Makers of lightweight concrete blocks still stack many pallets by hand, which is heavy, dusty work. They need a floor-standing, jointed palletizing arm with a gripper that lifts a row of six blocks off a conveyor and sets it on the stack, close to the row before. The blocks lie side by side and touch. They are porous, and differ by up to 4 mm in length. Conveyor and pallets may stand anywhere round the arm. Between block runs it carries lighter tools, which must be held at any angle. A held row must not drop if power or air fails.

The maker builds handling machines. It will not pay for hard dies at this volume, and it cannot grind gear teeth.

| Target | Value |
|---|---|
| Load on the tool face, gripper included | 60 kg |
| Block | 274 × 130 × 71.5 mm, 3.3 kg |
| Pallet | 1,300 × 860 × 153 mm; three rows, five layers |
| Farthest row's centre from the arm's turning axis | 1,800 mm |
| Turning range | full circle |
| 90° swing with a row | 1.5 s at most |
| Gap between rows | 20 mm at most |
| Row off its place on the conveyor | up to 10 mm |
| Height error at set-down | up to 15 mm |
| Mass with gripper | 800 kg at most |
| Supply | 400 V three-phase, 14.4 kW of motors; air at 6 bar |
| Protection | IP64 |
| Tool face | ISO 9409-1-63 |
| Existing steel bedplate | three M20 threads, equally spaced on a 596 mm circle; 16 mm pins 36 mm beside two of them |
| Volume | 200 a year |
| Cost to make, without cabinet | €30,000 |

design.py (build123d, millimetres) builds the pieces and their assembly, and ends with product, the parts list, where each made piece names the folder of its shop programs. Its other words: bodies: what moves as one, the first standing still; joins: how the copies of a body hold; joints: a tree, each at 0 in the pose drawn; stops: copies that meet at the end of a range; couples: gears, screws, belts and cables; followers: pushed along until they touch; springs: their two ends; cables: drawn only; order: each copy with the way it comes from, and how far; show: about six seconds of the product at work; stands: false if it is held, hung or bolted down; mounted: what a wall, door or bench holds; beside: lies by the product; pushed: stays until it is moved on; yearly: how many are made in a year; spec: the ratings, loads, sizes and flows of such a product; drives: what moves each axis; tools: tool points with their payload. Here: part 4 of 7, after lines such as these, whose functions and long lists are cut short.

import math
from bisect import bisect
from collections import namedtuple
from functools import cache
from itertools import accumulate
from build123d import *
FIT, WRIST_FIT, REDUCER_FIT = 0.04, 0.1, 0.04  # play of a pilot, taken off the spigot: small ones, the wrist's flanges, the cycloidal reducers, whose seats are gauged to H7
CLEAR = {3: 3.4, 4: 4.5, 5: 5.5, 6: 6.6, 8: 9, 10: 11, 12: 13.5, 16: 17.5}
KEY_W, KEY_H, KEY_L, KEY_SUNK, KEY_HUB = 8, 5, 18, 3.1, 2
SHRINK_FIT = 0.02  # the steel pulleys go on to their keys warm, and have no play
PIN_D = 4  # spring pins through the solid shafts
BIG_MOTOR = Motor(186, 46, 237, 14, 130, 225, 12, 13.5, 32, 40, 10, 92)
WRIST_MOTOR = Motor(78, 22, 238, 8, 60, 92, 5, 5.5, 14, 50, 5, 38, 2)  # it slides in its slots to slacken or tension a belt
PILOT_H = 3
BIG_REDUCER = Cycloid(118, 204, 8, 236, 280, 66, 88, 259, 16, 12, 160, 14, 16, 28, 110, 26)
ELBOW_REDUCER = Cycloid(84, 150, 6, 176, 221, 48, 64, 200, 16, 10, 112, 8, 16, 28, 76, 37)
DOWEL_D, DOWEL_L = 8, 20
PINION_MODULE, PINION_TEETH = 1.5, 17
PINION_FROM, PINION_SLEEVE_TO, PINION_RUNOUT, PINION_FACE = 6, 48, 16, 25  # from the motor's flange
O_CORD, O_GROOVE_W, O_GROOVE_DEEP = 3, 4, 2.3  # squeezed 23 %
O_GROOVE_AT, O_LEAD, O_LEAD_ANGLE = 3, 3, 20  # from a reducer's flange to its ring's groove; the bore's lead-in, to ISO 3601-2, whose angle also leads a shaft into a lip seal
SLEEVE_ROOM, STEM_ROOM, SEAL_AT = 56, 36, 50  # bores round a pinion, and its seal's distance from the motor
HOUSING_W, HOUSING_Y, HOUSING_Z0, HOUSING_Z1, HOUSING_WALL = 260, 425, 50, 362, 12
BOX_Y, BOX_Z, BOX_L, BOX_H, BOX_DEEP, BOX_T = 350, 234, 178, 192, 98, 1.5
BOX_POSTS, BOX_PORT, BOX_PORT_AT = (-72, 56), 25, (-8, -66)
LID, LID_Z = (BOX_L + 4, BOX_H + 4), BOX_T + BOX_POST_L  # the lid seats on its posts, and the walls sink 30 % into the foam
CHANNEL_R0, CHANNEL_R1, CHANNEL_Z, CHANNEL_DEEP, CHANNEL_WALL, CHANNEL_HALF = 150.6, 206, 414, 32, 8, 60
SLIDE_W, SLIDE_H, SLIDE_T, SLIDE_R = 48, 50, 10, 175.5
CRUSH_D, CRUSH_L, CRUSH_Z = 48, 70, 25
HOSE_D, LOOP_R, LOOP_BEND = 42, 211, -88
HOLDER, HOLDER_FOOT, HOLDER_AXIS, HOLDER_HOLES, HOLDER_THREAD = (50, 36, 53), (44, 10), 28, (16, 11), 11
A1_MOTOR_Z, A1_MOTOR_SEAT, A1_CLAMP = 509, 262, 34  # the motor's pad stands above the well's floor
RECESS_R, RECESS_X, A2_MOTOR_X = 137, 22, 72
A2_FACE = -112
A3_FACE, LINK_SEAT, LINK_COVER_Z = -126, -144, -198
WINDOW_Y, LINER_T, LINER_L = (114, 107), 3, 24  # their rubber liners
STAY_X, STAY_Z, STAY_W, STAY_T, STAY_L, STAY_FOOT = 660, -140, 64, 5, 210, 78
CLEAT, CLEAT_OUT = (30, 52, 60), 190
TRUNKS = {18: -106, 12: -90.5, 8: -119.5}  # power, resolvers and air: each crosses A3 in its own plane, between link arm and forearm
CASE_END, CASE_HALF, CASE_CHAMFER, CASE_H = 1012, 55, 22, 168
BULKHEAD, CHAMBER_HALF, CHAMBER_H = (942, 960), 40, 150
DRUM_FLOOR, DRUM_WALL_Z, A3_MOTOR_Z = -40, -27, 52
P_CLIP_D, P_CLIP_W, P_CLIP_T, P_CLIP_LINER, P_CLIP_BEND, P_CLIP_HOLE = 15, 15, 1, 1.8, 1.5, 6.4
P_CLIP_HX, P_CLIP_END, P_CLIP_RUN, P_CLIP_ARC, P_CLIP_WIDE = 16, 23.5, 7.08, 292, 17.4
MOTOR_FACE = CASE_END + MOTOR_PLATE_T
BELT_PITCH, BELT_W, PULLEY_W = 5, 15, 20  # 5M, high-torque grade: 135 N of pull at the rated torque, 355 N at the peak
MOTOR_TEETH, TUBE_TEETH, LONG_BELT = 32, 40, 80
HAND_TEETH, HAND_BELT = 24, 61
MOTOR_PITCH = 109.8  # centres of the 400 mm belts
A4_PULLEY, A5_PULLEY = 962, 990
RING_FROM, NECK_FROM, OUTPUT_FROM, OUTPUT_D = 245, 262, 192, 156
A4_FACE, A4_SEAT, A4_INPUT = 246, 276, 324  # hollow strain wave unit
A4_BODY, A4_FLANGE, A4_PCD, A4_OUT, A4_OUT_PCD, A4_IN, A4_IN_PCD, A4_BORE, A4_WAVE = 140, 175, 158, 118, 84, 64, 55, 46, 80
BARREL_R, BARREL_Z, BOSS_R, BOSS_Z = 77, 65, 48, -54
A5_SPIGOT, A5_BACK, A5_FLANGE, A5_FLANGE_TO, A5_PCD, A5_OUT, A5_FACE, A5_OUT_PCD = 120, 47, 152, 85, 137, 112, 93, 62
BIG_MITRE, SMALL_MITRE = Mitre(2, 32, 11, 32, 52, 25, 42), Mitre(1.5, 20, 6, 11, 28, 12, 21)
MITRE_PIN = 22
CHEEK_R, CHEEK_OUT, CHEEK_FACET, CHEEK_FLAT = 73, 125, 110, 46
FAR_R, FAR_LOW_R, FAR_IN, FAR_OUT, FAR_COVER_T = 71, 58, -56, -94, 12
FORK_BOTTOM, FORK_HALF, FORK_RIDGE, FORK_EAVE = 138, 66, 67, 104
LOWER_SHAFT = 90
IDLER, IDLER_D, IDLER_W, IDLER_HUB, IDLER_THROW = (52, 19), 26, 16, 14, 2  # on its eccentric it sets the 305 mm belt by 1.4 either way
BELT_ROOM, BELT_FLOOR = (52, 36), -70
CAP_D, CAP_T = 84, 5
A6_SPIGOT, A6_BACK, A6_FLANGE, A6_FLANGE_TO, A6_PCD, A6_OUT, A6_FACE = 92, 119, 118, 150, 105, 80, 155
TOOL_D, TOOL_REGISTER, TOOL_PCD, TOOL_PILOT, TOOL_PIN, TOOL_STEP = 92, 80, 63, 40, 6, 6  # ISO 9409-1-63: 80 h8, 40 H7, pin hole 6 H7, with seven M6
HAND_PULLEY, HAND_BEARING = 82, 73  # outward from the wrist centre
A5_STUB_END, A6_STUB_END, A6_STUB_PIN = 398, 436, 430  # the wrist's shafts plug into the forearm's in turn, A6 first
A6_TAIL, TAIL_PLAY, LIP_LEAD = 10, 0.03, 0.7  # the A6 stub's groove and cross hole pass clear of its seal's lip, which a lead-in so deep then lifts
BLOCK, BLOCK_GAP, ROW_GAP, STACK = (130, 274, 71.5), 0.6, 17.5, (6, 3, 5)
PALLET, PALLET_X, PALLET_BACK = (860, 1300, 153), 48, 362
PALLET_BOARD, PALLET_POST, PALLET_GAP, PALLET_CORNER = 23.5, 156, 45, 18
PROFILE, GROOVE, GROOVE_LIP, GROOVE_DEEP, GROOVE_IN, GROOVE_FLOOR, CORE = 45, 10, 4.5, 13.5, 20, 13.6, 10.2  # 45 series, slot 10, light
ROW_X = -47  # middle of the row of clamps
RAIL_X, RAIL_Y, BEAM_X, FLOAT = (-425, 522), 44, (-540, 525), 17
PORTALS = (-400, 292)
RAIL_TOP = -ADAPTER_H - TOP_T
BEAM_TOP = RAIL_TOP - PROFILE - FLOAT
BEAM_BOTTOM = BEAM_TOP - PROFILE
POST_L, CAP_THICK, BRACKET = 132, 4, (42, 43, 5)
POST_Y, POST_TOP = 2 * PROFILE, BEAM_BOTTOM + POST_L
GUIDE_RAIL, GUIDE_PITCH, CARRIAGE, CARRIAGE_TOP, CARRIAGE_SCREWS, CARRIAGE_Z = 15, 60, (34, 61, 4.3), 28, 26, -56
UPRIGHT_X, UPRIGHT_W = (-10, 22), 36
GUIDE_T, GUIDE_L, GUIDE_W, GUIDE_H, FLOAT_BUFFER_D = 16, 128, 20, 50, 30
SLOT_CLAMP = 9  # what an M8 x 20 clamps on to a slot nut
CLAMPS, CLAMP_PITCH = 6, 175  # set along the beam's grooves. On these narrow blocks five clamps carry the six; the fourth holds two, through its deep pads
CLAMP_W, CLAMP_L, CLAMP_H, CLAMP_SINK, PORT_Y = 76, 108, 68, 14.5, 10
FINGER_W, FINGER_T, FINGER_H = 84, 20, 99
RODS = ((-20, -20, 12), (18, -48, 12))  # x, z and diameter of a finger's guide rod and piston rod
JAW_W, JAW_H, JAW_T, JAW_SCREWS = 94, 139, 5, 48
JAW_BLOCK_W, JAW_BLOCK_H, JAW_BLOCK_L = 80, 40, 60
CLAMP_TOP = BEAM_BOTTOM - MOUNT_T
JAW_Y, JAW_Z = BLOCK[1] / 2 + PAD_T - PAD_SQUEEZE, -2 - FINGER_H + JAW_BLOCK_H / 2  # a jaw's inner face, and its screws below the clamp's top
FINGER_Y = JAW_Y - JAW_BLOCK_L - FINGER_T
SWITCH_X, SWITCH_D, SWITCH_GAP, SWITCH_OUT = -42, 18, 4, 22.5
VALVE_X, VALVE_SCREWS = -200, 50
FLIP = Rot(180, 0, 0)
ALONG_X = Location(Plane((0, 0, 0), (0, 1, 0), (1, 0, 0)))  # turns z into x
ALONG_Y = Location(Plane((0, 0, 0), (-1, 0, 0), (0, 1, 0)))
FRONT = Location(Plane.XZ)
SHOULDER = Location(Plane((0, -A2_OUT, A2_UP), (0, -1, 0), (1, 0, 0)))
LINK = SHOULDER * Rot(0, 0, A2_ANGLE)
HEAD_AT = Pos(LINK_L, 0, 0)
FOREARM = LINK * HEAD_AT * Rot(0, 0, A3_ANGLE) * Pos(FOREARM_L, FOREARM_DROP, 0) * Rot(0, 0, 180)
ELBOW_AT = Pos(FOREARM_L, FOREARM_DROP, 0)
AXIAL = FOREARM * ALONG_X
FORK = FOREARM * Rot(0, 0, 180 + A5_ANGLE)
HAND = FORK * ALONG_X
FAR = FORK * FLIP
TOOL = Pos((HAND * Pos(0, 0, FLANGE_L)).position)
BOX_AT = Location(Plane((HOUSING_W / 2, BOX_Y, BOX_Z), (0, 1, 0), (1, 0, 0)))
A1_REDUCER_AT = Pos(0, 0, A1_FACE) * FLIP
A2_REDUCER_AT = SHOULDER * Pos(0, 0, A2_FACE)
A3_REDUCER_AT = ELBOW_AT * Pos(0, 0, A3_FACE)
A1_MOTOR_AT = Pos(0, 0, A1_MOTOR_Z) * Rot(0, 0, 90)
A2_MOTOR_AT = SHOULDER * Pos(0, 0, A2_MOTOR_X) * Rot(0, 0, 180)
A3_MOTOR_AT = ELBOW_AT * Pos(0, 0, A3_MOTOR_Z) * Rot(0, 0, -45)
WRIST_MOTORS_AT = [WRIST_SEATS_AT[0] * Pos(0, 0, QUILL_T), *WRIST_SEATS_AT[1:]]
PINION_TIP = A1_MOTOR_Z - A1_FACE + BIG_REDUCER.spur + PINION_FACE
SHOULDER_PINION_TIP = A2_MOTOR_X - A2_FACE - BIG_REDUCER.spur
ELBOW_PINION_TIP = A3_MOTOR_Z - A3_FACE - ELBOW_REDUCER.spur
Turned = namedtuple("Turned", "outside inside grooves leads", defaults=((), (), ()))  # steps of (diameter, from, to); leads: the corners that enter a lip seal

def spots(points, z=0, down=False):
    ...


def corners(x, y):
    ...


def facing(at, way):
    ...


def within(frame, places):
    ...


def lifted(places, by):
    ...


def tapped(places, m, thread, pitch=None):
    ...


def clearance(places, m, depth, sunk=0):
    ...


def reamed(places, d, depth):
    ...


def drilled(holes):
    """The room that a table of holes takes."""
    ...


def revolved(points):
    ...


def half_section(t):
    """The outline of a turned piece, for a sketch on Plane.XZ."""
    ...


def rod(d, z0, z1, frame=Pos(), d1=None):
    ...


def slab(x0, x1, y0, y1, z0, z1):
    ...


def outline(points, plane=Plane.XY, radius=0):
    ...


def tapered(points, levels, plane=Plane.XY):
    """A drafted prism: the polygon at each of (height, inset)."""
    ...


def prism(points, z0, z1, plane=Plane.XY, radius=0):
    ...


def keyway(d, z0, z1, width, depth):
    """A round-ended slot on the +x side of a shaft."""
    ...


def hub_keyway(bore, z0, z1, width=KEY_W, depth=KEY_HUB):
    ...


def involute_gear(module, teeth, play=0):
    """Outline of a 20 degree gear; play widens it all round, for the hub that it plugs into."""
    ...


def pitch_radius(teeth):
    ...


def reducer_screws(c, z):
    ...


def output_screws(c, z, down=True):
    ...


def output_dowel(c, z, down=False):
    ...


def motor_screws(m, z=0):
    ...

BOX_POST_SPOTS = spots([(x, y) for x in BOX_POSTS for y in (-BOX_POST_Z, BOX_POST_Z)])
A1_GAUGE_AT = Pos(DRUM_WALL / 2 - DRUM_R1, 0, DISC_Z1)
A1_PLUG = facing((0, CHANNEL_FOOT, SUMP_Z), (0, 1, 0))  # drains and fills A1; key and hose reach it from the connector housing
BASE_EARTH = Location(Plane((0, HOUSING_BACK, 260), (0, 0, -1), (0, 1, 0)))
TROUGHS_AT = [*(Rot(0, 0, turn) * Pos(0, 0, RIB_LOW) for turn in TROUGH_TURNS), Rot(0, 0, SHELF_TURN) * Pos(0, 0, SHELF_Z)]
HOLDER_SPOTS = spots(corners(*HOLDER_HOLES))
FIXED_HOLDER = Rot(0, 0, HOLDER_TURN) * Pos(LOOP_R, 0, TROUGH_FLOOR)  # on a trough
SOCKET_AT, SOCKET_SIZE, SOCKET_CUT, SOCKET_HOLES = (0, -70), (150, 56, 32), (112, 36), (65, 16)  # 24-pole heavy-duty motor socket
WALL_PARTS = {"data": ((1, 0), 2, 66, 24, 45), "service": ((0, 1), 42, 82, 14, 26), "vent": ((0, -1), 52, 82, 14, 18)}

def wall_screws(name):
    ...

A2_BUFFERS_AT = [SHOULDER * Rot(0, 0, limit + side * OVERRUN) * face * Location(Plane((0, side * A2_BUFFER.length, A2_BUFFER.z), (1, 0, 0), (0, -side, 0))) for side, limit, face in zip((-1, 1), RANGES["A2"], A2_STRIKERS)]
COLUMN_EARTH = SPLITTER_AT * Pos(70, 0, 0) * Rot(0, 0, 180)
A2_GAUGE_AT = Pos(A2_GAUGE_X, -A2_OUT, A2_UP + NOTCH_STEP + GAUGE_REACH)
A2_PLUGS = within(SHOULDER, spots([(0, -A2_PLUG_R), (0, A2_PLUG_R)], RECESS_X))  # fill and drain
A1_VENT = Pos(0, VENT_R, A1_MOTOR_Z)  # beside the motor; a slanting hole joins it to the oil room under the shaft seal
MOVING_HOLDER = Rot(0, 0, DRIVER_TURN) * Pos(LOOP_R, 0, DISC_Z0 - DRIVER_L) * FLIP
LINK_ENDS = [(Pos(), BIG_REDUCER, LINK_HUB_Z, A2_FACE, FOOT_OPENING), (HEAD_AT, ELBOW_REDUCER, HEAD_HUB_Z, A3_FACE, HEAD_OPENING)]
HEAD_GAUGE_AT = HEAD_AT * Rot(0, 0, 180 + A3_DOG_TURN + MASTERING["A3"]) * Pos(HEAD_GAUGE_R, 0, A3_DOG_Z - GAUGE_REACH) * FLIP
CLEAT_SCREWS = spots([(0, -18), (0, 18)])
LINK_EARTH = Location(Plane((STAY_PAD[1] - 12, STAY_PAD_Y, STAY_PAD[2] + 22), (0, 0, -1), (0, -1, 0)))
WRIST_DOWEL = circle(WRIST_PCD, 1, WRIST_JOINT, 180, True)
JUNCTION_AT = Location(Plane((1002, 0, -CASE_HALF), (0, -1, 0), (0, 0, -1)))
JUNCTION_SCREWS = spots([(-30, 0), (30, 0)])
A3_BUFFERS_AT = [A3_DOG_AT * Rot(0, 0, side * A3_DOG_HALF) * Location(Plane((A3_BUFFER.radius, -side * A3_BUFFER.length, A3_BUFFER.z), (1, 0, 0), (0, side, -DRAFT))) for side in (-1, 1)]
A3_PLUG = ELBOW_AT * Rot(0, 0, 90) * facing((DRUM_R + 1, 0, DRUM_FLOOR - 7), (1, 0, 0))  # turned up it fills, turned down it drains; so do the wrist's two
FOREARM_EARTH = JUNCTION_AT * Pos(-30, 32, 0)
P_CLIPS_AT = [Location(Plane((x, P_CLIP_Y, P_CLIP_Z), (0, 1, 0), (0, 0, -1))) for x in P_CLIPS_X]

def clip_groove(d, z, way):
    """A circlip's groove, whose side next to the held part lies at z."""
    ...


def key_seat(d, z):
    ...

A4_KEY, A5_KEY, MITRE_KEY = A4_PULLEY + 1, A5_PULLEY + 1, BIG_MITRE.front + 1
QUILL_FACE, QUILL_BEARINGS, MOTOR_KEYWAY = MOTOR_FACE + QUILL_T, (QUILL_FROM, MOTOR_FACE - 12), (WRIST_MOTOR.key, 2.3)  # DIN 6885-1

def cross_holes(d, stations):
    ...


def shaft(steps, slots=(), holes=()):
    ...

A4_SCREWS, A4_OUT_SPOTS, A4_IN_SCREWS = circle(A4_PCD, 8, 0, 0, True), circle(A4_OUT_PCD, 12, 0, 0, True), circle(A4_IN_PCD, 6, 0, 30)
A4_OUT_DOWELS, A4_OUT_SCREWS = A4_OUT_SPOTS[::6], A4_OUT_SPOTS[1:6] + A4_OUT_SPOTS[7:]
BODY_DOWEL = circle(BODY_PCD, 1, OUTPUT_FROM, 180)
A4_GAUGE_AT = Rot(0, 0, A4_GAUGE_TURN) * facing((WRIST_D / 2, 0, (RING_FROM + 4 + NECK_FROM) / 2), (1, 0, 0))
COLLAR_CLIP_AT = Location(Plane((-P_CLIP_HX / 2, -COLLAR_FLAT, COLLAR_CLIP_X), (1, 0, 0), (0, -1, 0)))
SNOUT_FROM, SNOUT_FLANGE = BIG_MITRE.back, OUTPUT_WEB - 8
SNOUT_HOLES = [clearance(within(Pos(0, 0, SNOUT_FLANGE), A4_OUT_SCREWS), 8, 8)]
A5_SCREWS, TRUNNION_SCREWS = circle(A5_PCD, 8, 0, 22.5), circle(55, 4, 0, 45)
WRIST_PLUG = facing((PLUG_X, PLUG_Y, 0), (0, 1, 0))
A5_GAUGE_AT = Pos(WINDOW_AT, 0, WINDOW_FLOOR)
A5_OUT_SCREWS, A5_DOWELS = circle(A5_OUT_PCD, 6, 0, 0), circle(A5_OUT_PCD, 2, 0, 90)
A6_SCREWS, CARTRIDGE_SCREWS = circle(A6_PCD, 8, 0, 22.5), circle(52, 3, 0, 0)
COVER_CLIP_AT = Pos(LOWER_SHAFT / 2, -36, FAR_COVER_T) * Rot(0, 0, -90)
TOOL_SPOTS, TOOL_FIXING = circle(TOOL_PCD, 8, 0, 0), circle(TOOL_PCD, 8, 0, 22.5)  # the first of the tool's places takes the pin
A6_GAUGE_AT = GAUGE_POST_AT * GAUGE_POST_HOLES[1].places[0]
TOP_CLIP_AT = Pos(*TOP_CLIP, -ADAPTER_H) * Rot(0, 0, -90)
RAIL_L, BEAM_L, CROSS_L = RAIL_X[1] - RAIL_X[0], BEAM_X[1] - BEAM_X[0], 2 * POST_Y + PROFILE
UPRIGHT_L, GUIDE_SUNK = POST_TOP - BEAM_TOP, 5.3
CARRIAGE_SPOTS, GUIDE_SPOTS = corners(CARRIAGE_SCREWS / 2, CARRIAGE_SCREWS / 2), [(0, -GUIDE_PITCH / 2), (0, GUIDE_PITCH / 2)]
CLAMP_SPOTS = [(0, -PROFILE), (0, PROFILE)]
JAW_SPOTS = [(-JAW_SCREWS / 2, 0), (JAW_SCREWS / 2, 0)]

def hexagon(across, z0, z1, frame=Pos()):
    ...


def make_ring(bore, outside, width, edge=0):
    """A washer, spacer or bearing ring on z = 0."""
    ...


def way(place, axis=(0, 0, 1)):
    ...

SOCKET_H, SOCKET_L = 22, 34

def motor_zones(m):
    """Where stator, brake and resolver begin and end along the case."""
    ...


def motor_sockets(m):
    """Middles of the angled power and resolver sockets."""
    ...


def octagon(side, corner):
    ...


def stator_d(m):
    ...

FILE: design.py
@cache
def make_motor_case(m):
    zones, end = motor_zones(m), 0.04 * m.side
    with BuildPart() as case:
        add(prism(corners(m.side / 2, m.side / 2), 0, m.flange, radius=m.side / 14))
        add(tapered(octagon(m.side, m.corner), [(m.flange, 0), (m.length - end, 0), (m.length, end)]))
        add(revolved([(0, -PILOT_H), (m.pilot / 2 - 0.5, -PILOT_H), ((m.pilot - FIT) / 2, 0.5 - PILOT_H), ((m.pilot - FIT) / 2, 0), (0, 0)]))
        add([at * prism([(-SOCKET_H / 2 - 1, -9), (SOCKET_H / 2, -9), (SOCKET_H / 2, 9), (-SOCKET_H / 2 - 1, 9)], -SOCKET_L / 2, SOCKET_L / 2) for at in motor_sockets(m)])
        add([rod(stator_d(m), *zone) for zone in zones] + [rod(m.shaft + 0.1, -PILOT_H, zones[2][1] + 3)], mode=Mode.SUBTRACT)
        with BuildSketch():
            with Locations(*(at.position for at in motor_screws(m))):
                SlotCenterToCenter(2 * m.slide, m.hole, rotation=90) if m.slide else Circle(m.hole / 2)
        extrude(amount=m.flange, mode=Mode.SUBTRACT)
    return case.part


def motor_inside(m, zone, bore):
    z0, z1 = motor_zones(m)[zone]
    return revolved([(bore / 2, z0), (stator_d(m) / 2, z0), (stator_d(m) / 2, z1), (bore / 2, z1)])


def make_stator(m):
    return motor_inside(m, 0, m.rotor + 1.5)


def make_brake(m):
    return motor_inside(m, 1, m.shaft + 0.5)


def make_resolver(m):
    return motor_inside(m, 2, m.shaft + 0.5)


def shaft_end(m):
    return [tapped([Pos(0, 0, -m.reach) * FLIP], 8, 22)] if m.shaft > 20 else []


@cache
def make_rotor(m):
    (z0, z1), _, (_, top) = motor_zones(m)
    with BuildPart() as rotor:
        revolve(half_section(Turned([(m.shaft - FIT / 2, -m.reach, z0 + 0.1), (m.rotor, z0 + 0.1, z1 - 0.1), (m.shaft - FIT / 2, z1 - 0.1, top + 2)])), Axis.Z)
        add(keyway(m.shaft + 0.8 * m.key - 2, 4 - m.reach, -m.reach / 4, m.key - FIT / 2, m.key - 1))  # its key
        add(drilled(shaft_end(m)), mode=Mode.SUBTRACT)
    return rotor.part


# ================================================================ bought: reducers
SUN_D, SUN_GRAMS = 44, 200


def carrier_holes(c):
    return [tapped(output_screws(c, 0), c.out_screw, c.out_depth), reamed(output_dowel(c, 0, True), DOWEL_D, 10)]


@cache
def make_cycloid_case(c):
    steps = [(c.body, c.nose, c.flange_from), (c.flange, c.flange_from, c.seat), (c.body - REDUCER_FIT, c.seat, c.length)]
    return shaft(Turned(steps, [(c.carrier + 0.1, c.nose, c.length)], [(c.body - 2 * O_GROOVE_DEEP, c.seat + O_GROOVE_AT, c.seat + O_GROOVE_AT + O_GROOVE_W)]), holes=[clearance(reducer_screws(c, c.flange_from), c.screw, c.seat - c.flange_from)])


@cache
def make_cycloid_carrier(c):
    bore = [(STEM_ROOM, 0, c.spur), (SUN_D + 0.1, c.spur, c.spur + PINION_FACE), (STEM_ROOM, c.spur + PINION_FACE, c.length - 1)]
    with BuildPart() as carrier:
        add(shaft(Turned([(c.carrier - REDUCER_FIT, 0, c.length - 1)], bore), holes=carrier_holes(c)))
        add(make_ring(c.seal, c.seal + 2 * O_GROOVE_W, O_GROOVE_DEEP), mode=Mode.SUBTRACT)
    return carrier.part


@cache
def make_cycloid_sun(c):
    with BuildPart() as sun:
        with BuildSketch(Plane.XY.offset(c.spur + 0.1)):
            Circle(SUN_D / 2)
            add(involute_gear(PINION_MODULE, PINION_TEETH, 0.08), mode=Mode.SUBTRACT)
        extrude(amount=PINION_FACE - 0.2)
    return sun.part


A4_OUTPUT_HOLES = [tapped(within(Pos(0, 0, A4_FACE), A4_OUT_SCREWS), 8, 19), reamed(within(Pos(0, 0, A4_FACE), A4_OUT_DOWELS), DOWEL_D, 10)]
A4_INPUT_HOLES = [tapped(lifted(A4_IN_SCREWS, A4_INPUT), 4, 12)]
A5_CASE_HOLES = [clearance(lifted(A5_SCREWS, A5_FLANGE_TO), 6, A5_FLANGE_TO - BARREL_Z, 7)]
A5_OUTPUT_HOLES = [tapped(lifted(A5_OUT_SCREWS, A5_FACE), 8, 15), reamed(lifted(A5_DOWELS, A5_FACE), DOWEL_D, 10)]
A6_CASE_HOLES = [clearance(lifted(A6_SCREWS, A6_FLANGE_TO), 5, A6_FLANGE_TO - FORK_BOTTOM, 6)]
A6_OUTPUT_HOLES = [tapped(lifted(TOOL_FIXING, A6_FACE), 6, 14), reamed(lifted(TOOL_SPOTS[:1], A6_FACE), TOOL_PIN, 10)]
A6_MITRE_PIN = LOWER_SHAFT + MITRE_PIN


def make_a4_case():
    steps = [(A4_FLANGE, NECK_FROM, A4_SEAT), (A4_BODY - FIT, A4_SEAT, A4_SEAT + 40)]
    return shaft(Turned(steps, [(A4_OUT + 0.1, NECK_FROM, A4_SEAT + 24), (A4_IN + 0.1, A4_SEAT + 24, A4_SEAT + 40)]), holes=[clearance(within(Pos(0, 0, NECK_FROM), A4_SCREWS), 6, A4_SEAT - NECK_FROM)])


def make_a4_output():
    return shaft(Turned([(A4_OUT - FIT, A4_FACE, A4_SEAT + 23.9)], [(A4_BORE, A4_FACE, A4_FACE + 8), (A4_IN + 0.1, A4_FACE + 8, A4_SEAT + 4), (A4_WAVE + 0.1, A4_SEAT + 4, A4_SEAT + 23.9)]), holes=A4_OUTPUT_HOLES)


def make_a4_input():
    steps = [(A4_IN, A4_FACE + 8.1, A4_SEAT + 4.1), (A4_WAVE, A4_SEAT + 4.1, A4_SEAT + 23.9), (A4_IN, A4_SEAT + 23.9, A4_INPUT)]
    return shaft(Turned(steps, [(A4_BORE, A4_FACE + 8.1, A4_INPUT)]), holes=A4_INPUT_HOLES)


def make_a5_case():
    steps = [(A5_SPIGOT - FIT, A5_BACK, BARREL_Z), (A5_FLANGE, BARREL_Z, A5_FLANGE_TO)]
    return shaft(Turned(steps, [(50, A5_BACK, BIG_MITRE.back + 1), (31.1, BIG_MITRE.back + 1, 58), (A5_OUT + 0.1, 58, A5_FLANGE_TO)]), holes=A5_CASE_HOLES)


def make_a5_output():
    return shaft(Turned([(A5_OUT, 58.1, A5_FACE)], [(44.1, 58.1, 72), (0, 72, A5_FACE)]), holes=A5_OUTPUT_HOLES)

def make_a5_input():
    with BuildPart() as part:
        revolve(half_section(Turned([(25 - FIT / 2, 28, BIG_MITRE.back), (31, BIG_MITRE.back, 58.1), (44, 58.1, 71.9)], (), [clip_groove(25, BIG_MITRE.front, -1)])), Axis.Z)
        add(keyway(*key_seat(25, MITRE_KEY)), mode=Mode.SUBTRACT)
    return part.part


def make_a6_case():
    steps = [(A6_SPIGOT - FIT, A6_BACK, FORK_BOTTOM), (A6_FLANGE, FORK_BOTTOM, A6_FLANGE_TO)]
    return shaft(Turned(steps, [(16.1, A6_BACK, A6_BACK + 7), (A6_OUT + 0.1, A6_BACK + 7, A6_FLANGE_TO)]), holes=A6_CASE_HOLES)


def make_a6_output():
    return shaft(Turned([(A6_OUT - FIT, A6_BACK + 7.1, A6_FACE)], [(36.1, A6_BACK + 7.1, A6_BACK + 19), (0, A6_BACK + 19, A6_FACE)]), holes=A6_OUTPUT_HOLES)


def make_a6_input():
    back = LOWER_SHAFT + SMALL_MITRE.back
    return shaft(Turned([(12 - FIT / 2, LOWER_SHAFT + SMALL_MITRE.front, back), (16, back, A6_BACK + 7.1), (36, A6_BACK + 7.1, A6_BACK + 18.9)]), holes=cross_holes(12, (A6_MITRE_PIN,)))


# ================================================================ bought: gears, pulleys and belts
@cache
def make_mitre_gear(g):
    """Straight teeth, whose cones meet at the origin."""
    r, s = g.module * g.teeth / 2, math.sqrt(0.5)
    cone, root = r / s, 1.25 * g.module  # the back cone is as long as the pitch cone
    near, spur = 1 - g.face / cone, g.teeth / s

    def at(height, across=0.0, size=1.0):
        return (size * (r + s * height), size * across, size * (r - s * height))

    flank = []
    for height in (-root - 0.3, -0.6 * g.module, 0, 0.5 * g.module, g.module):
        a = math.acos(min(cone * math.cos(math.radians(20)) / (cone + height), 1))
        half = math.pi / 2 / spur + 0.0149 - math.tan(a) + a - 0.05 / cone
        flank.append(((cone + height) * math.cos(half) - cone, (cone + height) * math.sin(half)))
    tooth = Solid.make_loft([Wire.make_polygon([at(h, side * w, size) for side in (1, -1) for h, w in flank[::side]]) for size in (near + 0.005, 0.995)], ruled=True)
    inner, outer, heel = (at(h, 0, size)[::2] for h, size in ((-root, near), (-root, 1), (-root - g.module, 1)))
    dish = [(inner[0] - 1, inner[1] + 1), (inner[0] - 1, g.front)] if g.front > inner[1] + 1 else [(inner[0] + inner[1] - g.front, g.front)]
    boss = 0.62 * g.bore if g.bore > 20 else 0.57 * g.bore  # bears on a bearing's inner ring
    with BuildPart() as gear:
        add(revolved([((g.bore + FIT / 2) / 2, g.front), *dish[::-1], inner, outer, heel, (g.hub / 2, heel[1]), (g.hub / 2, g.back - 1), (boss, g.back - 1), (boss, g.back), ((g.bore + FIT / 2) / 2, g.back)]))
        with PolarLocations(0, g.teeth):
            add(tooth)
        add(hub_keyway(g.bore, g.front, g.back) if g.bore > 20 else rod(PIN_D, -g.hub, g.hub, Pos(0, 0, MITRE_PIN) * ALONG_X), mode=Mode.SUBTRACT)
    return gear.part


BELT_BACK, BELT_LAND, BELT_TOOTH = 1.2, 0.57, [(1.45, 0), (1.3, 1.1), (0.6, 1.9)]  # half a tooth: along the belt, depth


def toothed_rim(teeth, z0, z1):
    r = pitch_radius(teeth) - BELT_LAND
    with BuildPart() as rim:
        with BuildSketch(Plane.XY.offset(z0)):
            Circle(r)
            with PolarLocations(r, teeth):
                Polygon((0.2, 1.65), (-1.2, 1.45), (-2.15, 0.7), (-2.15, -0.7), (-1.2, -1.45), (0.2, -1.65), align=None, mode=Mode.SUBTRACT)
        extrude(amount=z1 - z0)
    return rim.part


def flanged_rim(teeth):
    d = round(2 * pitch_radius(teeth)) + 4
    return [toothed_rim(teeth, 1.5, PULLEY_W - 1.5), rod(d, 0, 1.5), rod(d, PULLEY_W - 1.5, PULLEY_W)]


def plain_rim(teeth):
    """Without flanges, and chamfered, so that a belt slides on."""
    r = pitch_radius(teeth)
    return toothed_rim(teeth, 0, PULLEY_W) & revolved([(0, 0), (r - 2, 0), (r, 2), (r, PULLEY_W - 2), (r - 2, PULLEY_W), (0, PULLEY_W)])


MOTOR_PULLEY_HUB, MOTOR_PULLEY_L = 28, PULLEY_W + 8
PULLEY_SCREW = facing((0, MOTOR_PULLEY_HUB / 2, PULLEY_W + 4), (0, 1, 0))


def make_motor_pulley():
    with BuildPart() as pulley:
        add([plain_rim(MOTOR_TEETH), rod(MOTOR_PULLEY_HUB, PULLEY_W, MOTOR_PULLEY_L)])
        add([rod(WRIST_MOTOR.shaft, 0, MOTOR_PULLEY_L), hub_keyway(WRIST_MOTOR.shaft, 0, MOTOR_PULLEY_L, *MOTOR_KEYWAY), rod(5, -9, 1, PULLEY_SCREW)], mode=Mode.SUBTRACT)
    return pulley.part


def make_quill_pulley():
    with BuildPart() as pulley:
        add(plain_rim(MOTOR_TEETH))
        add([rod(25 - SHRINK_FIT, 0, PULLEY_W), hub_keyway(25, 0, PULLEY_W)], mode=Mode.SUBTRACT)
    return pulley.part


def make_tube_pulley(bore):
    with BuildPart() as pulley:
        add([*flanged_rim(TUBE_TEETH), rod(1.12 * bore, -2, 0)])
        add([rod(bore - SHRINK_FIT, -2, PULLEY_W), hub_keyway(bore, -2, PULLEY_W)], mode=Mode.SUBTRACT)
    return pulley.part


def make_hand_pulley(flanged=True):
    hub = HAND_BEARING - HAND_PULLEY
    with BuildPart() as pulley:
        add(flanged_rim(HAND_TEETH) if flanged else plain_rim(HAND_TEETH))
        add([rod(21, hub + 1, 0), rod(15, hub, hub + 1)])
        add([rod(12 + FIT / 2, hub, PULLEY_W), rod(PIN_D, -12, 12, Pos(0, 0, -4) * ALONG_X)], mode=Mode.SUBTRACT)
    return pulley.part


def make_belt(wheels, teeth):
    """Clockwise round wheels of (x, y, pitch radius). An idler on the belt's back has a negative radius."""
    pairs = list(zip(wheels, wheels[1:] + wheels[:1]))
    out = [math.atan2(b[1] - a[1], b[0] - a[0]) + math.acos((a[2] - b[2]) / math.dist(a[:2], b[:2])) for a, b in pairs]  # where each run's back looks

    def on(wheel, angle, h=0):
        return Vector(wheel[:2]) + Vector(math.cos(angle), math.sin(angle)) * (wheel[2] + h)

    lengths = [s for k, (a, b) in enumerate(pairs) for s in (abs(a[2]) * ((out[k - 1] - out[k]) * math.copysign(1, a[2]) % math.tau), (on(b, out[k]) - on(a, out[k])).length)]
    ends = [0, *accumulate(lengths)]

    def at(s, h):
        """s along the pitch line, over wraps and runs in turn; h outside it."""
        s %= ends[-1]
        i = bisect(ends, s) - 1
        (a, b), k, part = pairs[i // 2], i // 2, s - ends[i]
        return on(a, out[k], h) + (on(b, out[k]) - on(a, out[k])) * (part / lengths[i]) if i % 2 else on(a, out[k - 1] - part / a[2], h)

    first = wheels[0][2] * ((out[-1] - math.pi) % math.tau)  # a tooth lies behind the first wheel
    with BuildPart() as belt:
        with BuildSketch():
            with BuildLine():
                for start, end, ahead in zip(ends[::2], ends[1::2], ends[2::2]):
                    ThreePointArc(*(at(s, BELT_BACK) for s in (start, (start + end) / 2, end)))
                    Line(at(end, BELT_BACK), at(ahead, BELT_BACK))
            make_face()
            add(outline([at(first + ends[-1] * k / teeth + side * u, -BELT_LAND - depth) for k in range(teeth) for side in (-1, 1) for u, depth in BELT_TOOTH[::-side]]), mode=Mode.SUBTRACT)
        extrude(amount=BELT_W / 2, both=True)
    return belt.part


def make_motor_belt():
    return make_belt([(0, 0, pitch_radius(TUBE_TEETH)), (MOTOR_PITCH, 0, pitch_radius(MOTOR_TEETH))], LONG_BELT)


def make_hand_belt():
    r = pitch_radius(HAND_TEETH)
    return make_belt([(0, 0, r), (*IDLER, -IDLER_D / 2 - BELT_BACK), (LOWER_SHAFT, 0, r)], HAND_BELT)


IDLER_H = HAND_PULLEY + (PULLEY_W + IDLER_W) / 2 + BELT_FLOOR


def make_idler_hub():
    with BuildPart() as hub:
        add(rod(IDLER_HUB, 0, IDLER_H))
        add(rod(CLEAR[5], 0, IDLER_H, Pos(IDLER_THROW, 0, 0)), mode=Mode.SUBTRACT)
    return hub.part


# ================================================================ bought: electrical and air fittings
def tapped_block(size, places, m, nose):
    """A socket housing, screwed on from behind its panel; its insert passes through."""
    with BuildPart() as block:
        add([prism(corners(size[0] / 2, size[1] / 2), 0, size[2], radius=3), nose])
        add(prism(corners(0.3 * size[0], 0.3 * size[1]), size[2] - 6, size[2], radius=2), mode=Mode.SUBTRACT)
        add(drilled([tapped(places, m, 7)]), mode=Mode.SUBTRACT)
    return block.part


WALL_SIZES = {"data": (130, 60, 56), "service": (76, 24, 12), "vent": (60, 24, 12)}
SOCKET_TAPS = spots(corners(*SOCKET_HOLES), down=True)


def make_motor_socket():
    return tapped_block(SOCKET_SIZE, SOCKET_TAPS, 4, prism(corners(SOCKET_CUT[0] / 2 - 1, SOCKET_CUT[1] / 2 - 1), -14, 0, radius=3))


def make_wall_part(name):
    return tapped_block(WALL_SIZES[name], wall_screws(name), 4, rod(WALL_PARTS[name][3] - 0.5, -7, 0))


def make_air_inlet():
    with BuildPart() as fitting:
        add([hexagon(17, 0, 6), rod(14, -22, 14)])
        add(rod(8.2, -22, 14), mode=Mode.SUBTRACT)
    return fitting.part


def make_box_grommet():
    return shaft(Turned([(BOX_PORT + 0.8, -HOUSING_WALL, BOX_T), (BOX_PORT + 7, BOX_T, BOX_T + 3)], [(12.5, -HOUSING_WALL, BOX_T + 3)]))  # the hole squeezes it on to the cable


TERMINAL_HOLE, TERMINAL_B, TERMINAL_T, TERMINAL_L, TERMINAL_TUBE, TERMINAL_INNER, TERMINAL_BARREL = 6.4, 10, 1.7, 23, 5.5, 3.8, 8


def make_earth_lug():
    end = TERMINAL_L - TERMINAL_B / 2
    with BuildPart() as lug:
        with BuildSketch():
            Circle(TERMINAL_B / 2)
            with Locations((TERMINAL_B / 4, 0)):
                Rectangle(TERMINAL_B / 2 + 0.2, TERMINAL_B)
            Circle(TERMINAL_HOLE / 2, mode=Mode.SUBTRACT)
        extrude(amount=TERMINAL_T)
        with BuildSketch(Plane.YZ.offset(TERMINAL_B / 2)):  # the flat palm opens into the tube
            with Locations((0, TERMINAL_T / 2)):
                RectangleRounded(TERMINAL_B, TERMINAL_T, 0.2 * TERMINAL_T)
        with BuildSketch(Plane.YZ.offset(end - TERMINAL_BARREL)):
            with Locations((0, TERMINAL_TUBE / 2)):
                RectangleRounded(TERMINAL_TUBE, TERMINAL_TUBE, TERMINAL_TUBE / 2 - 0.02)  # as good as round
        loft()
        with BuildSketch(Plane.YZ.offset(end - TERMINAL_BARREL)):
            with Locations((0, TERMINAL_TUBE / 2)):
                Circle(TERMINAL_TUBE / 2)
        extrude(amount=TERMINAL_BARREL)
        with BuildSketch(Plane.YZ.offset(end)):
            with Locations((0, TERMINAL_TUBE / 2)):
                Circle(TERMINAL_INNER / 2)
        extrude(amount=-TERMINAL_BARREL, mode=Mode.SUBTRACT)
        with Locations((end - TERMINAL_BARREL + 1.3, 0, TERMINAL_TUBE)):
            Cylinder(0.8, TERMINAL_TUBE, mode=Mode.SUBTRACT)  # to see that the wire is home
    return lug.part


def make_clip_band():
    r, b = P_CLIP_D / 2 + P_CLIP_LINER + P_CLIP_T / 2, P_CLIP_BEND + P_CLIP_T / 2  # to the middle of the band: the loop, the upper leg's bend
    zl, zu = r + P_CLIP_T / 2, 1.5 * P_CLIP_T + 0.2
    fall = math.asin((zl - zu - b) / (r + b))
    xb = (r + b) * math.cos(fall)
    deg = math.degrees(fall)
    with BuildPart() as band:
        with BuildLine(Plane.XZ) as path:
            Line((P_CLIP_END, P_CLIP_T / 2), (0, P_CLIP_T / 2))
            CenterArc((0, zl), r, -90, -270 - deg)
            CenterArc((xb, zu + b), b, 180 - deg, 90 + deg)
            Line((xb, zu), (P_CLIP_END, zu))
        with BuildSketch(Plane(origin=(P_CLIP_END, 0, P_CLIP_T / 2), x_dir=(0, 1, 0), z_dir=(-1, 0, 0))):
            Rectangle(P_CLIP_W, P_CLIP_T)
        sweep(path=path.line)
        with Locations((P_CLIP_HX, 0)):
            Cylinder(P_CLIP_HOLE / 2, 10, mode=Mode.SUBTRACT)
        fillet(band.edges().filter_by(Axis.Z).group_by(Axis.X)[-1], 0.4 * P_CLIP_W)  # the legs' rounded ends
    return band.part


def make_clip_liner():
    r = P_CLIP_D / 2 + P_CLIP_LINER  # the band's inside
    zl = r + P_CLIP_T
    with BuildPart() as liner:
        with BuildSketch(Plane.YZ) as channel:  # a channel that grips the band's edges
            with Locations((0, (P_CLIP_T + P_CLIP_LINER - 0.8) / 2)):
                Rectangle(P_CLIP_WIDE, P_CLIP_T + P_CLIP_LINER + 0.8)
            with Locations((0, P_CLIP_T / 2)):
                Rectangle(P_CLIP_W + 0.1, P_CLIP_T + 0.1, mode=Mode.SUBTRACT)
            with Locations((0, -0.5)):
                Rectangle(P_CLIP_W - 4, 1.2, mode=Mode.SUBTRACT)
        extrude(amount=P_CLIP_RUN)
        revolve(channel.sketch, axis=Axis((0, 0, zl), (0, 1, 0)), revolution_arc=P_CLIP_ARC)
        split(bisect_by=Plane.XY)  # the screw presses the lips flat on the face below
    return liner.part


def make_liner(length, width, radius, depth):
    with BuildPart() as liner:
        with BuildSketch():
            RectangleRounded(length, width, radius)
            RectangleRounded(length - 2 * LINER_T, width - 2 * LINER_T, radius - LINER_T, mode=Mode.SUBTRACT)
        extrude(amount=-depth)
    return liner.part


def post_holes(length):
    return [tapped([Pos(0, 0, length)], 6, 13)]


def make_hexagon_post(length):
    with BuildPart() as post:
        add([hexagon(10, 0, length), rod(6, -10, 0)])
        add(drilled(post_holes(length)), mode=Mode.SUBTRACT)
    return post.part


def make_hose_holder():
    (width, length, high), (foot, step) = HOLDER, HOLDER_FOOT
    with BuildPart() as holder:
        add([prism(corners(foot / 2, length / 2), 0, step, radius=4), prism(corners(width / 2, length / 2), step, high, radius=4)])
        add([rod(HOSE_D, -length, length, Pos(0, 0, HOLDER_AXIS) * ALONG_Y), *(rod(6, 0, HOLDER_THREAD, p) for p in HOLDER_SPOTS)], mode=Mode.SUBTRACT)
    return holder.part


SPLITTER, LUG_H = (64, 84, 62), 5
JUNCTION_HALF, JUNCTION_Y, JUNCTION_H, JUNCTION_CUT = 46, (-40, 9), 72, 32  # the trunks enter by its cut corner
TRUNK_OUTLET = JUNCTION_AT * Pos(JUNCTION_CUT / 2 - JUNCTION_HALF, JUNCTION_Y[0] + JUNCTION_CUT / 2, 0) * Rot(0, 0, -135)


def make_harness_junction():
    x, (y0, y1) = JUNCTION_HALF, JUNCTION_Y
    with BuildPart() as box:
        add(prism([(JUNCTION_CUT - x, y0), (x, y0), (x, y1), (-x, y1), (-x, y0 + JUNCTION_CUT)], 0, JUNCTION_H, radius=6))
        add([rod(CLEAR[6], 0, JUNCTION_H, at) for at in JUNCTION_SCREWS], mode=Mode.SUBTRACT)
    return box.part


def make_trunk_cleat():
    length, width, high = CLEAT
    with BuildPart() as cleat:
        add(prism(corners(length / 2, width / 2), 0, high, radius=6))
        add([rod(d, -length, length, Pos(0, 0, z - STAY_Z) * ALONG_X) for d, z in TRUNKS.items()] + [rod(CLEAR[6], 0, high, at) for at in CLEAT_SCREWS], mode=Mode.SUBTRACT)
    return cleat.part


def make_harness_box(size, places):
    """A potted branch of the harness, with two lugs."""
    with BuildPart() as box:
        add(prism(corners(size[0] / 2, size[1] / 2), 0, size[2], radius=6))
        with BuildSketch():
            SlotCenterPoint((places[0].position + places[1].position) / 2, places[0].position, 18)
            with Locations(*places):
                Circle(CLEAR[6] / 2, mode=Mode.SUBTRACT)
        extrude(amount=LUG_H)
    return box.part


# ================================================================ bought: gripper parts
CLAMP_PORTS = spots([(0, -PORT_Y), (0, 0), (0, PORT_Y)])  # shut, middle stop, open
CLAMP_HOLES = [clearance(spots(CLAMP_SPOTS, -CLAMP_H, True), 8, CLAMP_H, CLAMP_SINK), tapped(CLAMP_PORTS, 5, 5)]
FINGER_HOLES = [tapped([facing((x, -FINGER_Y - FINGER_T, JAW_Z), (0, -1, 0)) for x, _ in JAW_SPOTS], 8, FINGER_T)]


@cache
def make_clamp_body():
    with BuildPart() as body:
        Box(CLAMP_W, CLAMP_L, CLAMP_H, align=(Align.CENTER, Align.CENTER, Align.MAX))
        for side in (-1, 1):
            add([rod(d + 0.1, -CLAMP_L, CLAMP_L, Pos(side * x, 0, z) * ALONG_Y) for x, z, d in RODS], mode=Mode.SUBTRACT)
            add([rod(9, CLAMP_W / 2 - 5, CLAMP_W, Pos(0, y, -17) * Rot(0, 90 * side, 0)) for y in (-22, 22)], mode=Mode.SUBTRACT)
            with Locations(*[(side * CLAMP_W / 2, 0, z) for z in (-35, -62)]):  # grooves for position switches
                Box(6, CLAMP_L, 4, mode=Mode.SUBTRACT)
        add(drilled(CLAMP_HOLES), mode=Mode.SUBTRACT)
    return body.part


@cache
def make_clamp_finger():
    out = FINGER_Y + FINGER_T
    with BuildPart() as finger:
        add(slab(-FINGER_W / 2, FINGER_W / 2, -out, -FINGER_Y, -2 - FINGER_H, -2))
        for x, z, d in RODS:
            add([rod(d + 12, out - 8, out, Pos(x, 0, z) * FRONT), rod(d + 0.5, FINGER_Y, out, Pos(-x, 0, z) * FRONT)], mode=Mode.SUBTRACT)
            add([rod(d, 2 - out, out + 2, Pos(x, 0, z) * FRONT), hexagon(d + 5, out - 8, out - 1, Pos(x, 0, z) * FRONT)])
        add(drilled(FINGER_HOLES), mode=Mode.SUBTRACT)
    return finger.part


AIR_Z, TEE_L = 6.5, 13


def make_air_tee(branches):
    with BuildPart() as tee:
        add([rod(5, -4, 0), rod(8, 0, AIR_Z), rod(9, -TEE_L, TEE_L if branches == 2 else 5, Pos(0, 0, AIR_Z) * ALONG_X)])
        add([rod(4.1, -TEE_L, TEE_L if branches == 2 else 2, Pos(0, 0, AIR_Z) * ALONG_X), rod(2.5, -4, AIR_Z)], mode=Mode.SUBTRACT)
    return tee.part


VALVE_SPOTS = spots([(-VALVE_SCREWS, 0), (VALVE_SCREWS, 0)], SLOT_CLAMP)


def make_valve_block():
    with BuildPart() as valve:
        add([slab(-62, 62, -20, 20, 0, SLOT_CLAMP), slab(-38, 38, -20, 20, SLOT_CLAMP, 36)])
        add([rod(12, -20, 8, Pos(x, 20, 22) * ALONG_Y) for x in (-12, 12)] + [rod(9, 0, 6, Pos(x, -20, 22) * FRONT) for x in (-12, 0, 12)])
        add(drilled([clearance(VALVE_SPOTS, 8, SLOT_CLAMP)]), mode=Mode.SUBTRACT)
    return valve.part


SWITCH_L = 58


def make_proximity_switch():
    return shaft(Turned([(SWITCH_D - 1.5, 0, 3), (SWITCH_D, 3, SWITCH_L), (12, SWITCH_L, SWITCH_L + 12)]))


def make_end_cap():
    with BuildPart() as cap:
        add([prism(corners(PROFILE / 2, PROFILE / 2), 0, CAP_THICK, radius=3), rod(CORE + 0.09, -8, 0)])
    return cap.part


BRACKET_SPOTS = [Pos(PROFILE / 2, 0, BRACKET[2]), Pos(BRACKET[2], 0, PROFILE / 2) * Rot(0, 90, 0)]


def make_corner_bracket():
    leg, width, wall = BRACKET
    with BuildPart() as bracket:
        add(prism([(0, 0), (leg, 0), (leg, wall + 2), (wall + 2, leg), (0, leg)], -width / 2, width / 2, Plane.XZ))
        add(slab(wall, leg, 4 - width / 2, width / 2 - 4, wall, leg), mode=Mode.SUBTRACT)
        add(drilled([clearance(BRACKET_SPOTS, 8, wall)]), mode=Mode.SUBTRACT)
    return bracket.part


GUIDE_RAIL_HOLES = [clearance(spots(GUIDE_SPOTS, GUIDE_RAIL), 4, GUIDE_RAIL, GUIDE_SUNK)]
CARRIAGE_HOLES = [tapped(spots(CARRIAGE_SPOTS, CARRIAGE_TOP), 4, 6.5)]


def guide_section(play=0):
    half, top = GUIDE_RAIL / 2 + play, GUIDE_RAIL + play
    flank = [(half, 0), (half, 5), (half - 2, 7), (half - 2, 9), (half, 11), (half, top)]
    return outline([*flank, *((-x, z) for x, z in flank[::-1])], Plane.XZ)


def make_guide_rail():
    with BuildPart() as rail:
        extrude(guide_section(), UPRIGHT_L / 2 - 0.5, both=True)
        add(drilled(GUIDE_RAIL_HOLES), mode=Mode.SUBTRACT)
    return rail.part


def make_guide_carriage():
    width, length, under = CARRIAGE
    with BuildPart() as carriage:
        add(slab(-width / 2, width / 2, -length / 2, length / 2, under, CARRIAGE_TOP))
        extrude(guide_section(FIT / 2), length, both=True, mode=Mode.SUBTRACT)
        add(drilled(CARRIAGE_HOLES), mode=Mode.SUBTRACT)
    return carriage.part


FLOAT_BUFFER = Turned([(8, -11, 0), (FLOAT_BUFFER_D, 0, POST_TOP - RAIL_TOP)])


def make_float_buffer():
    return shaft(FLOAT_BUFFER)


# ================================================================ the load
def make_block():
    with BuildPart() as block:
        Box(*BLOCK, align=(Align.CENTER, Align.CENTER, Align.MIN))
    return block.part


def make_pallet():
    (w, length, h), low = PALLET, (Align.CENTER, Align.CENTER, Align.MIN)
    window = (w - 3 * PALLET_POST) / 2
    with BuildPart() as pallet:
        Box(w, length, h, align=low)
        chamfer(pallet.edges().filter_by(Axis.Z), PALLET_CORNER)
        with GridLocations(0, (length - PALLET_POST) / 2, 1, 2):
            Box(w, (length - 3 * PALLET_POST) / 2, h - PALLET_BOARD, align=low, mode=Mode.SUBTRACT)
        for x in (-(w - PALLET_POST) / 4, (w - PALLET_POST) / 4):
            with Locations((x, 0, PALLET_BOARD)):
                Box(window, length, h - 3 * PALLET_BOARD, align=low, mode=Mode.SUBTRACT)
            with Locations(*[(x + side * (window - PALLET_GAP) / 2, 0, h - PALLET_BOARD) for side in (-1, 1)]):
                Box(PALLET_GAP, length, PALLET_BOARD, align=low, mode=Mode.SUBTRACT)
    return pallet.part


# ================================================================ where the copies go
def seats(holes, frame=Pos()):
    """Where the screw heads bear in a table's holes."""
    return within(frame, lifted(holes.places, -holes.sink_depth))


def meshed(frame, mate, gear):
    """The frame, turned until its mitre gear's gaps take the teeth of the one on mate."""
    turns = [math.degrees(math.atan2(v[1], v[0])) for v in (way(frame.inverse() * mate), way(mate.inverse() * frame))]
    return frame * Rot(0, 0, (sum(turns) + 180 / gear.teeth) % (360 / gear.teeth))


def keyed(frame, d, z):
    return frame * Location(Plane((d / 2 - KEY_SUNK, 0, z + KEY_L / 2), (0, 0, 1), (1, 0, 0)))


def along(frame, *stations):
    return [frame * Pos(0, 0, z) for z in stations]


BIG_REDUCERS_AT, BIG_MOTORS_AT = [A1_REDUCER_AT, A2_REDUCER_AT], [A1_MOTOR_AT, A2_MOTOR_AT]
A3_UNIT, A3_DRIVE = FOREARM * A3_REDUCER_AT, FOREARM * A3_MOTOR_AT
WRIST_DRIVES = within(AXIAL, WRIST_MOTORS_AT)
CARRIERS_AT = [A1_REDUCER_AT, LINK * Pos(0, 0, A2_FACE), LINK * HEAD_AT * Pos(0, 0, A3_FACE)]
ROTORS_AT = [Pos(0, 0, A1_MOTOR_Z), SHOULDER * Pos(0, 0, A2_MOTOR_X), FOREARM * ELBOW_AT * Pos(0, 0, A3_MOTOR_Z)]
LOWER_AT = FAR * Pos(LOWER_SHAFT, 0, 0)
A5_INPUT_AT, A6_TRAIN_AT, A6_INPUT_AT = meshed(FOREARM, AXIAL, BIG_MITRE), meshed(AXIAL, FAR, SMALL_MITRE), meshed(HAND, LOWER_AT, SMALL_MITRE)
QUILL_AT = AXIAL * Pos(-MOTOR_PITCH, 0, 0)
WRIST_ROTORS_AT = [QUILL_AT * Pos(0, 0, QUILL_FACE), AXIAL * Pos(MOTOR_PITCH, 0, MOTOR_FACE), A6_TRAIN_AT * Pos(0, 0, MOTOR_FACE)]
MOTOR_PULLEY_AT = AXIAL * Pos(MOTOR_PITCH, 0, A5_PULLEY + PULLEY_W) * FLIP
BELTS_AT = [AXIAL * Pos(0, 0, z + PULLEY_W / 2) * Rot(0, 0, turn) for z, turn in ((A4_PULLEY, 180), (A5_PULLEY, 0))]
SMALL_MITRES_AT = [A6_TRAIN_AT, FAR, LOWER_AT, A6_INPUT_AT * Pos(0, 0, LOWER_SHAFT)]
PINS_AT = [at * Pos(0, 0, z) * ALONG_X for at, z in [*((m, MITRE_PIN) for m in SMALL_MITRES_AT), (A6_TRAIN_AT, A6_STUB_PIN), (FAR, HAND_PULLEY - 4), (LOWER_AT, HAND_PULLEY - 4)]]
KEYS_AT = [keyed(QUILL_AT * Rot(0, 0, 180), 25, A4_KEY), keyed(AXIAL, 40, A4_KEY), keyed(AXIAL, 25, MITRE_KEY), keyed(AXIAL, 30, A5_KEY), keyed(A5_INPUT_AT, 25, MITRE_KEY)]
BEARINGS = {  # designation, bore, outside, width, places
    "Tube bearing": ("6908", 40, 62, 12, along(AXIAL, BULKHEAD[1] - 12)),
    "Plate bearing": ("6806", 30, 42, 7, along(AXIAL, CASE_END)),
    "Snout bearing": ("6005", 25, 47, 12, along(AXIAL, SNOUT_FROM, SNOUT_FLANGE)),
    "Quill bearing": ("6005", 25, 47, 12, along(QUILL_AT, *QUILL_BEARINGS)),
    "Stub bearing": ("6701", 12, 18, 4, along(AXIAL, SMALL_MITRE.back)),
    "Tail bearing": ("6700", A6_TAIL, 15, 4, along(AXIAL, A5_STUB_END - 4)),
    "Hand bearing": ("6901", 12, 24, 6, [p for at in (FAR, LOWER_AT) for p in along(at, SMALL_MITRE.back, HAND_BEARING - 6)]),
    "Cheek bearing": ("6814", 70, 90, 10, along(FAR, -BELT_FLOOR - 10)),
}
SLIDES_AT = [Rot(0, 0, 90) * Location(Plane((SLIDE_R, side * CRUSH_L / 2, CHANNEL_Z), (-side, 0, 0), (0, side, 0))) for side in (1, -1)]
CRUSH_AT = SLIDES_AT[1] * Pos(0, CRUSH_Z, -CRUSH_L)
LINK_COVERS_AT = [LINK * at * Pos(0, 0, LINK_COVER_Z) * FLIP for at, *_ in LINK_ENDS]
GAUGES_AT = [A1_GAUGE_AT, A2_GAUGE_AT, LINK * HEAD_GAUGE_AT, AXIAL * A4_GAUGE_AT, FORK * A5_GAUGE_AT, HAND * A6_GAUGE_AT]
BUFFERS_AT = A2_BUFFERS_AT + within(FOREARM, A3_BUFFERS_AT)
LEAD_CLIPS_AT = [*within(FOREARM, P_CLIPS_AT), AXIAL * COLLAR_CLIP_AT, FAR * Pos(0, 0, -FAR_OUT) * COVER_CLIP_AT, TOOL * TOP_CLIP_AT]
PLUGS_AT, TAPER_PLUGS_AT = [FOREARM * A3_PLUG * Pos(0, 0, -4), FOREARM * WRIST_PLUG], [A1_PLUG, A1_VENT, *A2_PLUGS]
PINION_TIPS_AT = [at * FLIP * Pos(0, 0, tip) for at, tip in ((A1_MOTOR_AT, PINION_TIP), (A2_MOTOR_AT, SHOULDER_PINION_TIP), (A3_DRIVE, ELBOW_PINION_TIP))]
MOTOR_RING = BIG_MOTOR.pilot - 2 * O_CORD
BONDED_SEAL, LID_WASHER = (8.7, 14, 1), (6.4, 12, 1.6)  # they close the way for oil through a pinion, and for water through the lid
TOOTHED_WASHER = (6.4, 10, 0.7)  # drawn flat and without its teeth
LID_WASHERS_AT = within(BOX_AT, lifted(BOX_POST_SPOTS, LID_Z + BOX_T))
EARTHS_AT = [BASE_EARTH, COLUMN_EARTH, FOREARM * FOREARM_EARTH, LINK * LINK_EARTH]
IDLER_AT = FAR * Pos(*IDLER, -BELT_FLOOR)
DOWELS_AT = [*(at * output_dowel(c, 8 - DOWEL_L)[0] for at, c in zip(CARRIERS_AT, (BIG_REDUCER, BIG_REDUCER, ELBOW_REDUCER))),
             *(AXIAL * p * Pos(0, 0, -DOWEL_L / 2) for p in [*WRIST_DOWEL, *within(Pos(0, 0, A4_FACE), A4_OUT_DOWELS), *BODY_DOWEL])]
COLLAR_WASHERS_AT = seats(SNOUT_HOLES[0], AXIAL)
HOLDERS_AT = [TROUGHS_AT[0] * FIXED_HOLDER, MOVING_HOLDER]
BELT_COVER_AT = FAR * Pos(0, 0, -FAR_OUT)

CAP_AT = FORK * Pos(0, 0, CHEEK_OUT - CAP_T)

BEAM_Z, RAIL_Z = BEAM_TOP - PROFILE / 2, RAIL_TOP - PROFILE / 2
RAILS_AT = [TOOL * Pos(RAIL_X[0], y, RAIL_Z) * ALONG_X for y in (-RAIL_Y, RAIL_Y)]
POSTS_AT = [TOOL * Pos(x, 0, BEAM_BOTTOM) * Rot(0, 0, turn) * Pos(0, POST_Y, 0) for x in PORTALS for turn in (180, 0)]
CROSS_AT = [TOOL * Pos(x, -CROSS_L / 2, POST_TOP + PROFILE / 2) * ALONG_Y for x in PORTALS]
END_CAPS_AT = [at * end for frames, length in ((RAILS_AT, RAIL_L), (CROSS_AT, CROSS_L)) for end in (FLIP, Pos(0, 0, length)) for at in frames]
UPRIGHTS_AT = [TOOL * Pos(x, 0, BEAM_TOP) * Rot(0, 0, turn) for x, turn in zip(PORTALS, (0, 180))]
GUIDES_AT = [at * Pos(UPRIGHT_X[1] + CARRIAGE_TOP + GUIDE_W / 2, 0, RAIL_TOP - BEAM_TOP) for at in UPRIGHTS_AT]
CARRIAGES_AT = [at * Pos(UPRIGHT_X[1], 0, CARRIAGE_Z - BEAM_TOP) * ALONG_X for at in UPRIGHTS_AT]
FLOAT_BUFFERS_AT = [TOOL * Pos(x, y, RAIL_TOP) for x in PORTALS for y in (-RAIL_Y, RAIL_Y)]
BRACKETS_AT = [TOOL * Location(Plane((x + out * PROFILE / 2, side * 1.5 * PROFILE, BEAM_Z), (out, 0, 0), (0, side, 0))) for x, out in zip(PORTALS, (-1, 1)) for side in (-1, 1)]
CLAMPS_AT = [TOOL * Pos(ROW_X + CLAMP_PITCH * (k - (CLAMPS - 1) / 2), 0, CLAMP_TOP) for k in range(CLAMPS)]
FINGERS_AT = [at * Rot(0, 0, turn) for turn in (0, 180) for at in CLAMPS_AT]
JAWS_AT = [at * Pos(0, -JAW_Y, JAW_Z) * FRONT for at in FINGERS_AT]
JAW_WASHERS_AT = [at * p for at in JAWS_AT for p in spots(JAW_SPOTS, JAW_T)]
JAW_SLEEVES_AT = [at * p for at in JAWS_AT for p in spots(JAW_SPOTS, -JAW_BLOCK_L)]
SWITCH_BRACKET_AT = TOOL * Pos(SWITCH_X, -RAIL_Y - PROFILE / 2, RAIL_Z) * FRONT
SWITCH_AT = SWITCH_BRACKET_AT * Pos(0, 0, SWITCH_OUT) * ALONG_X
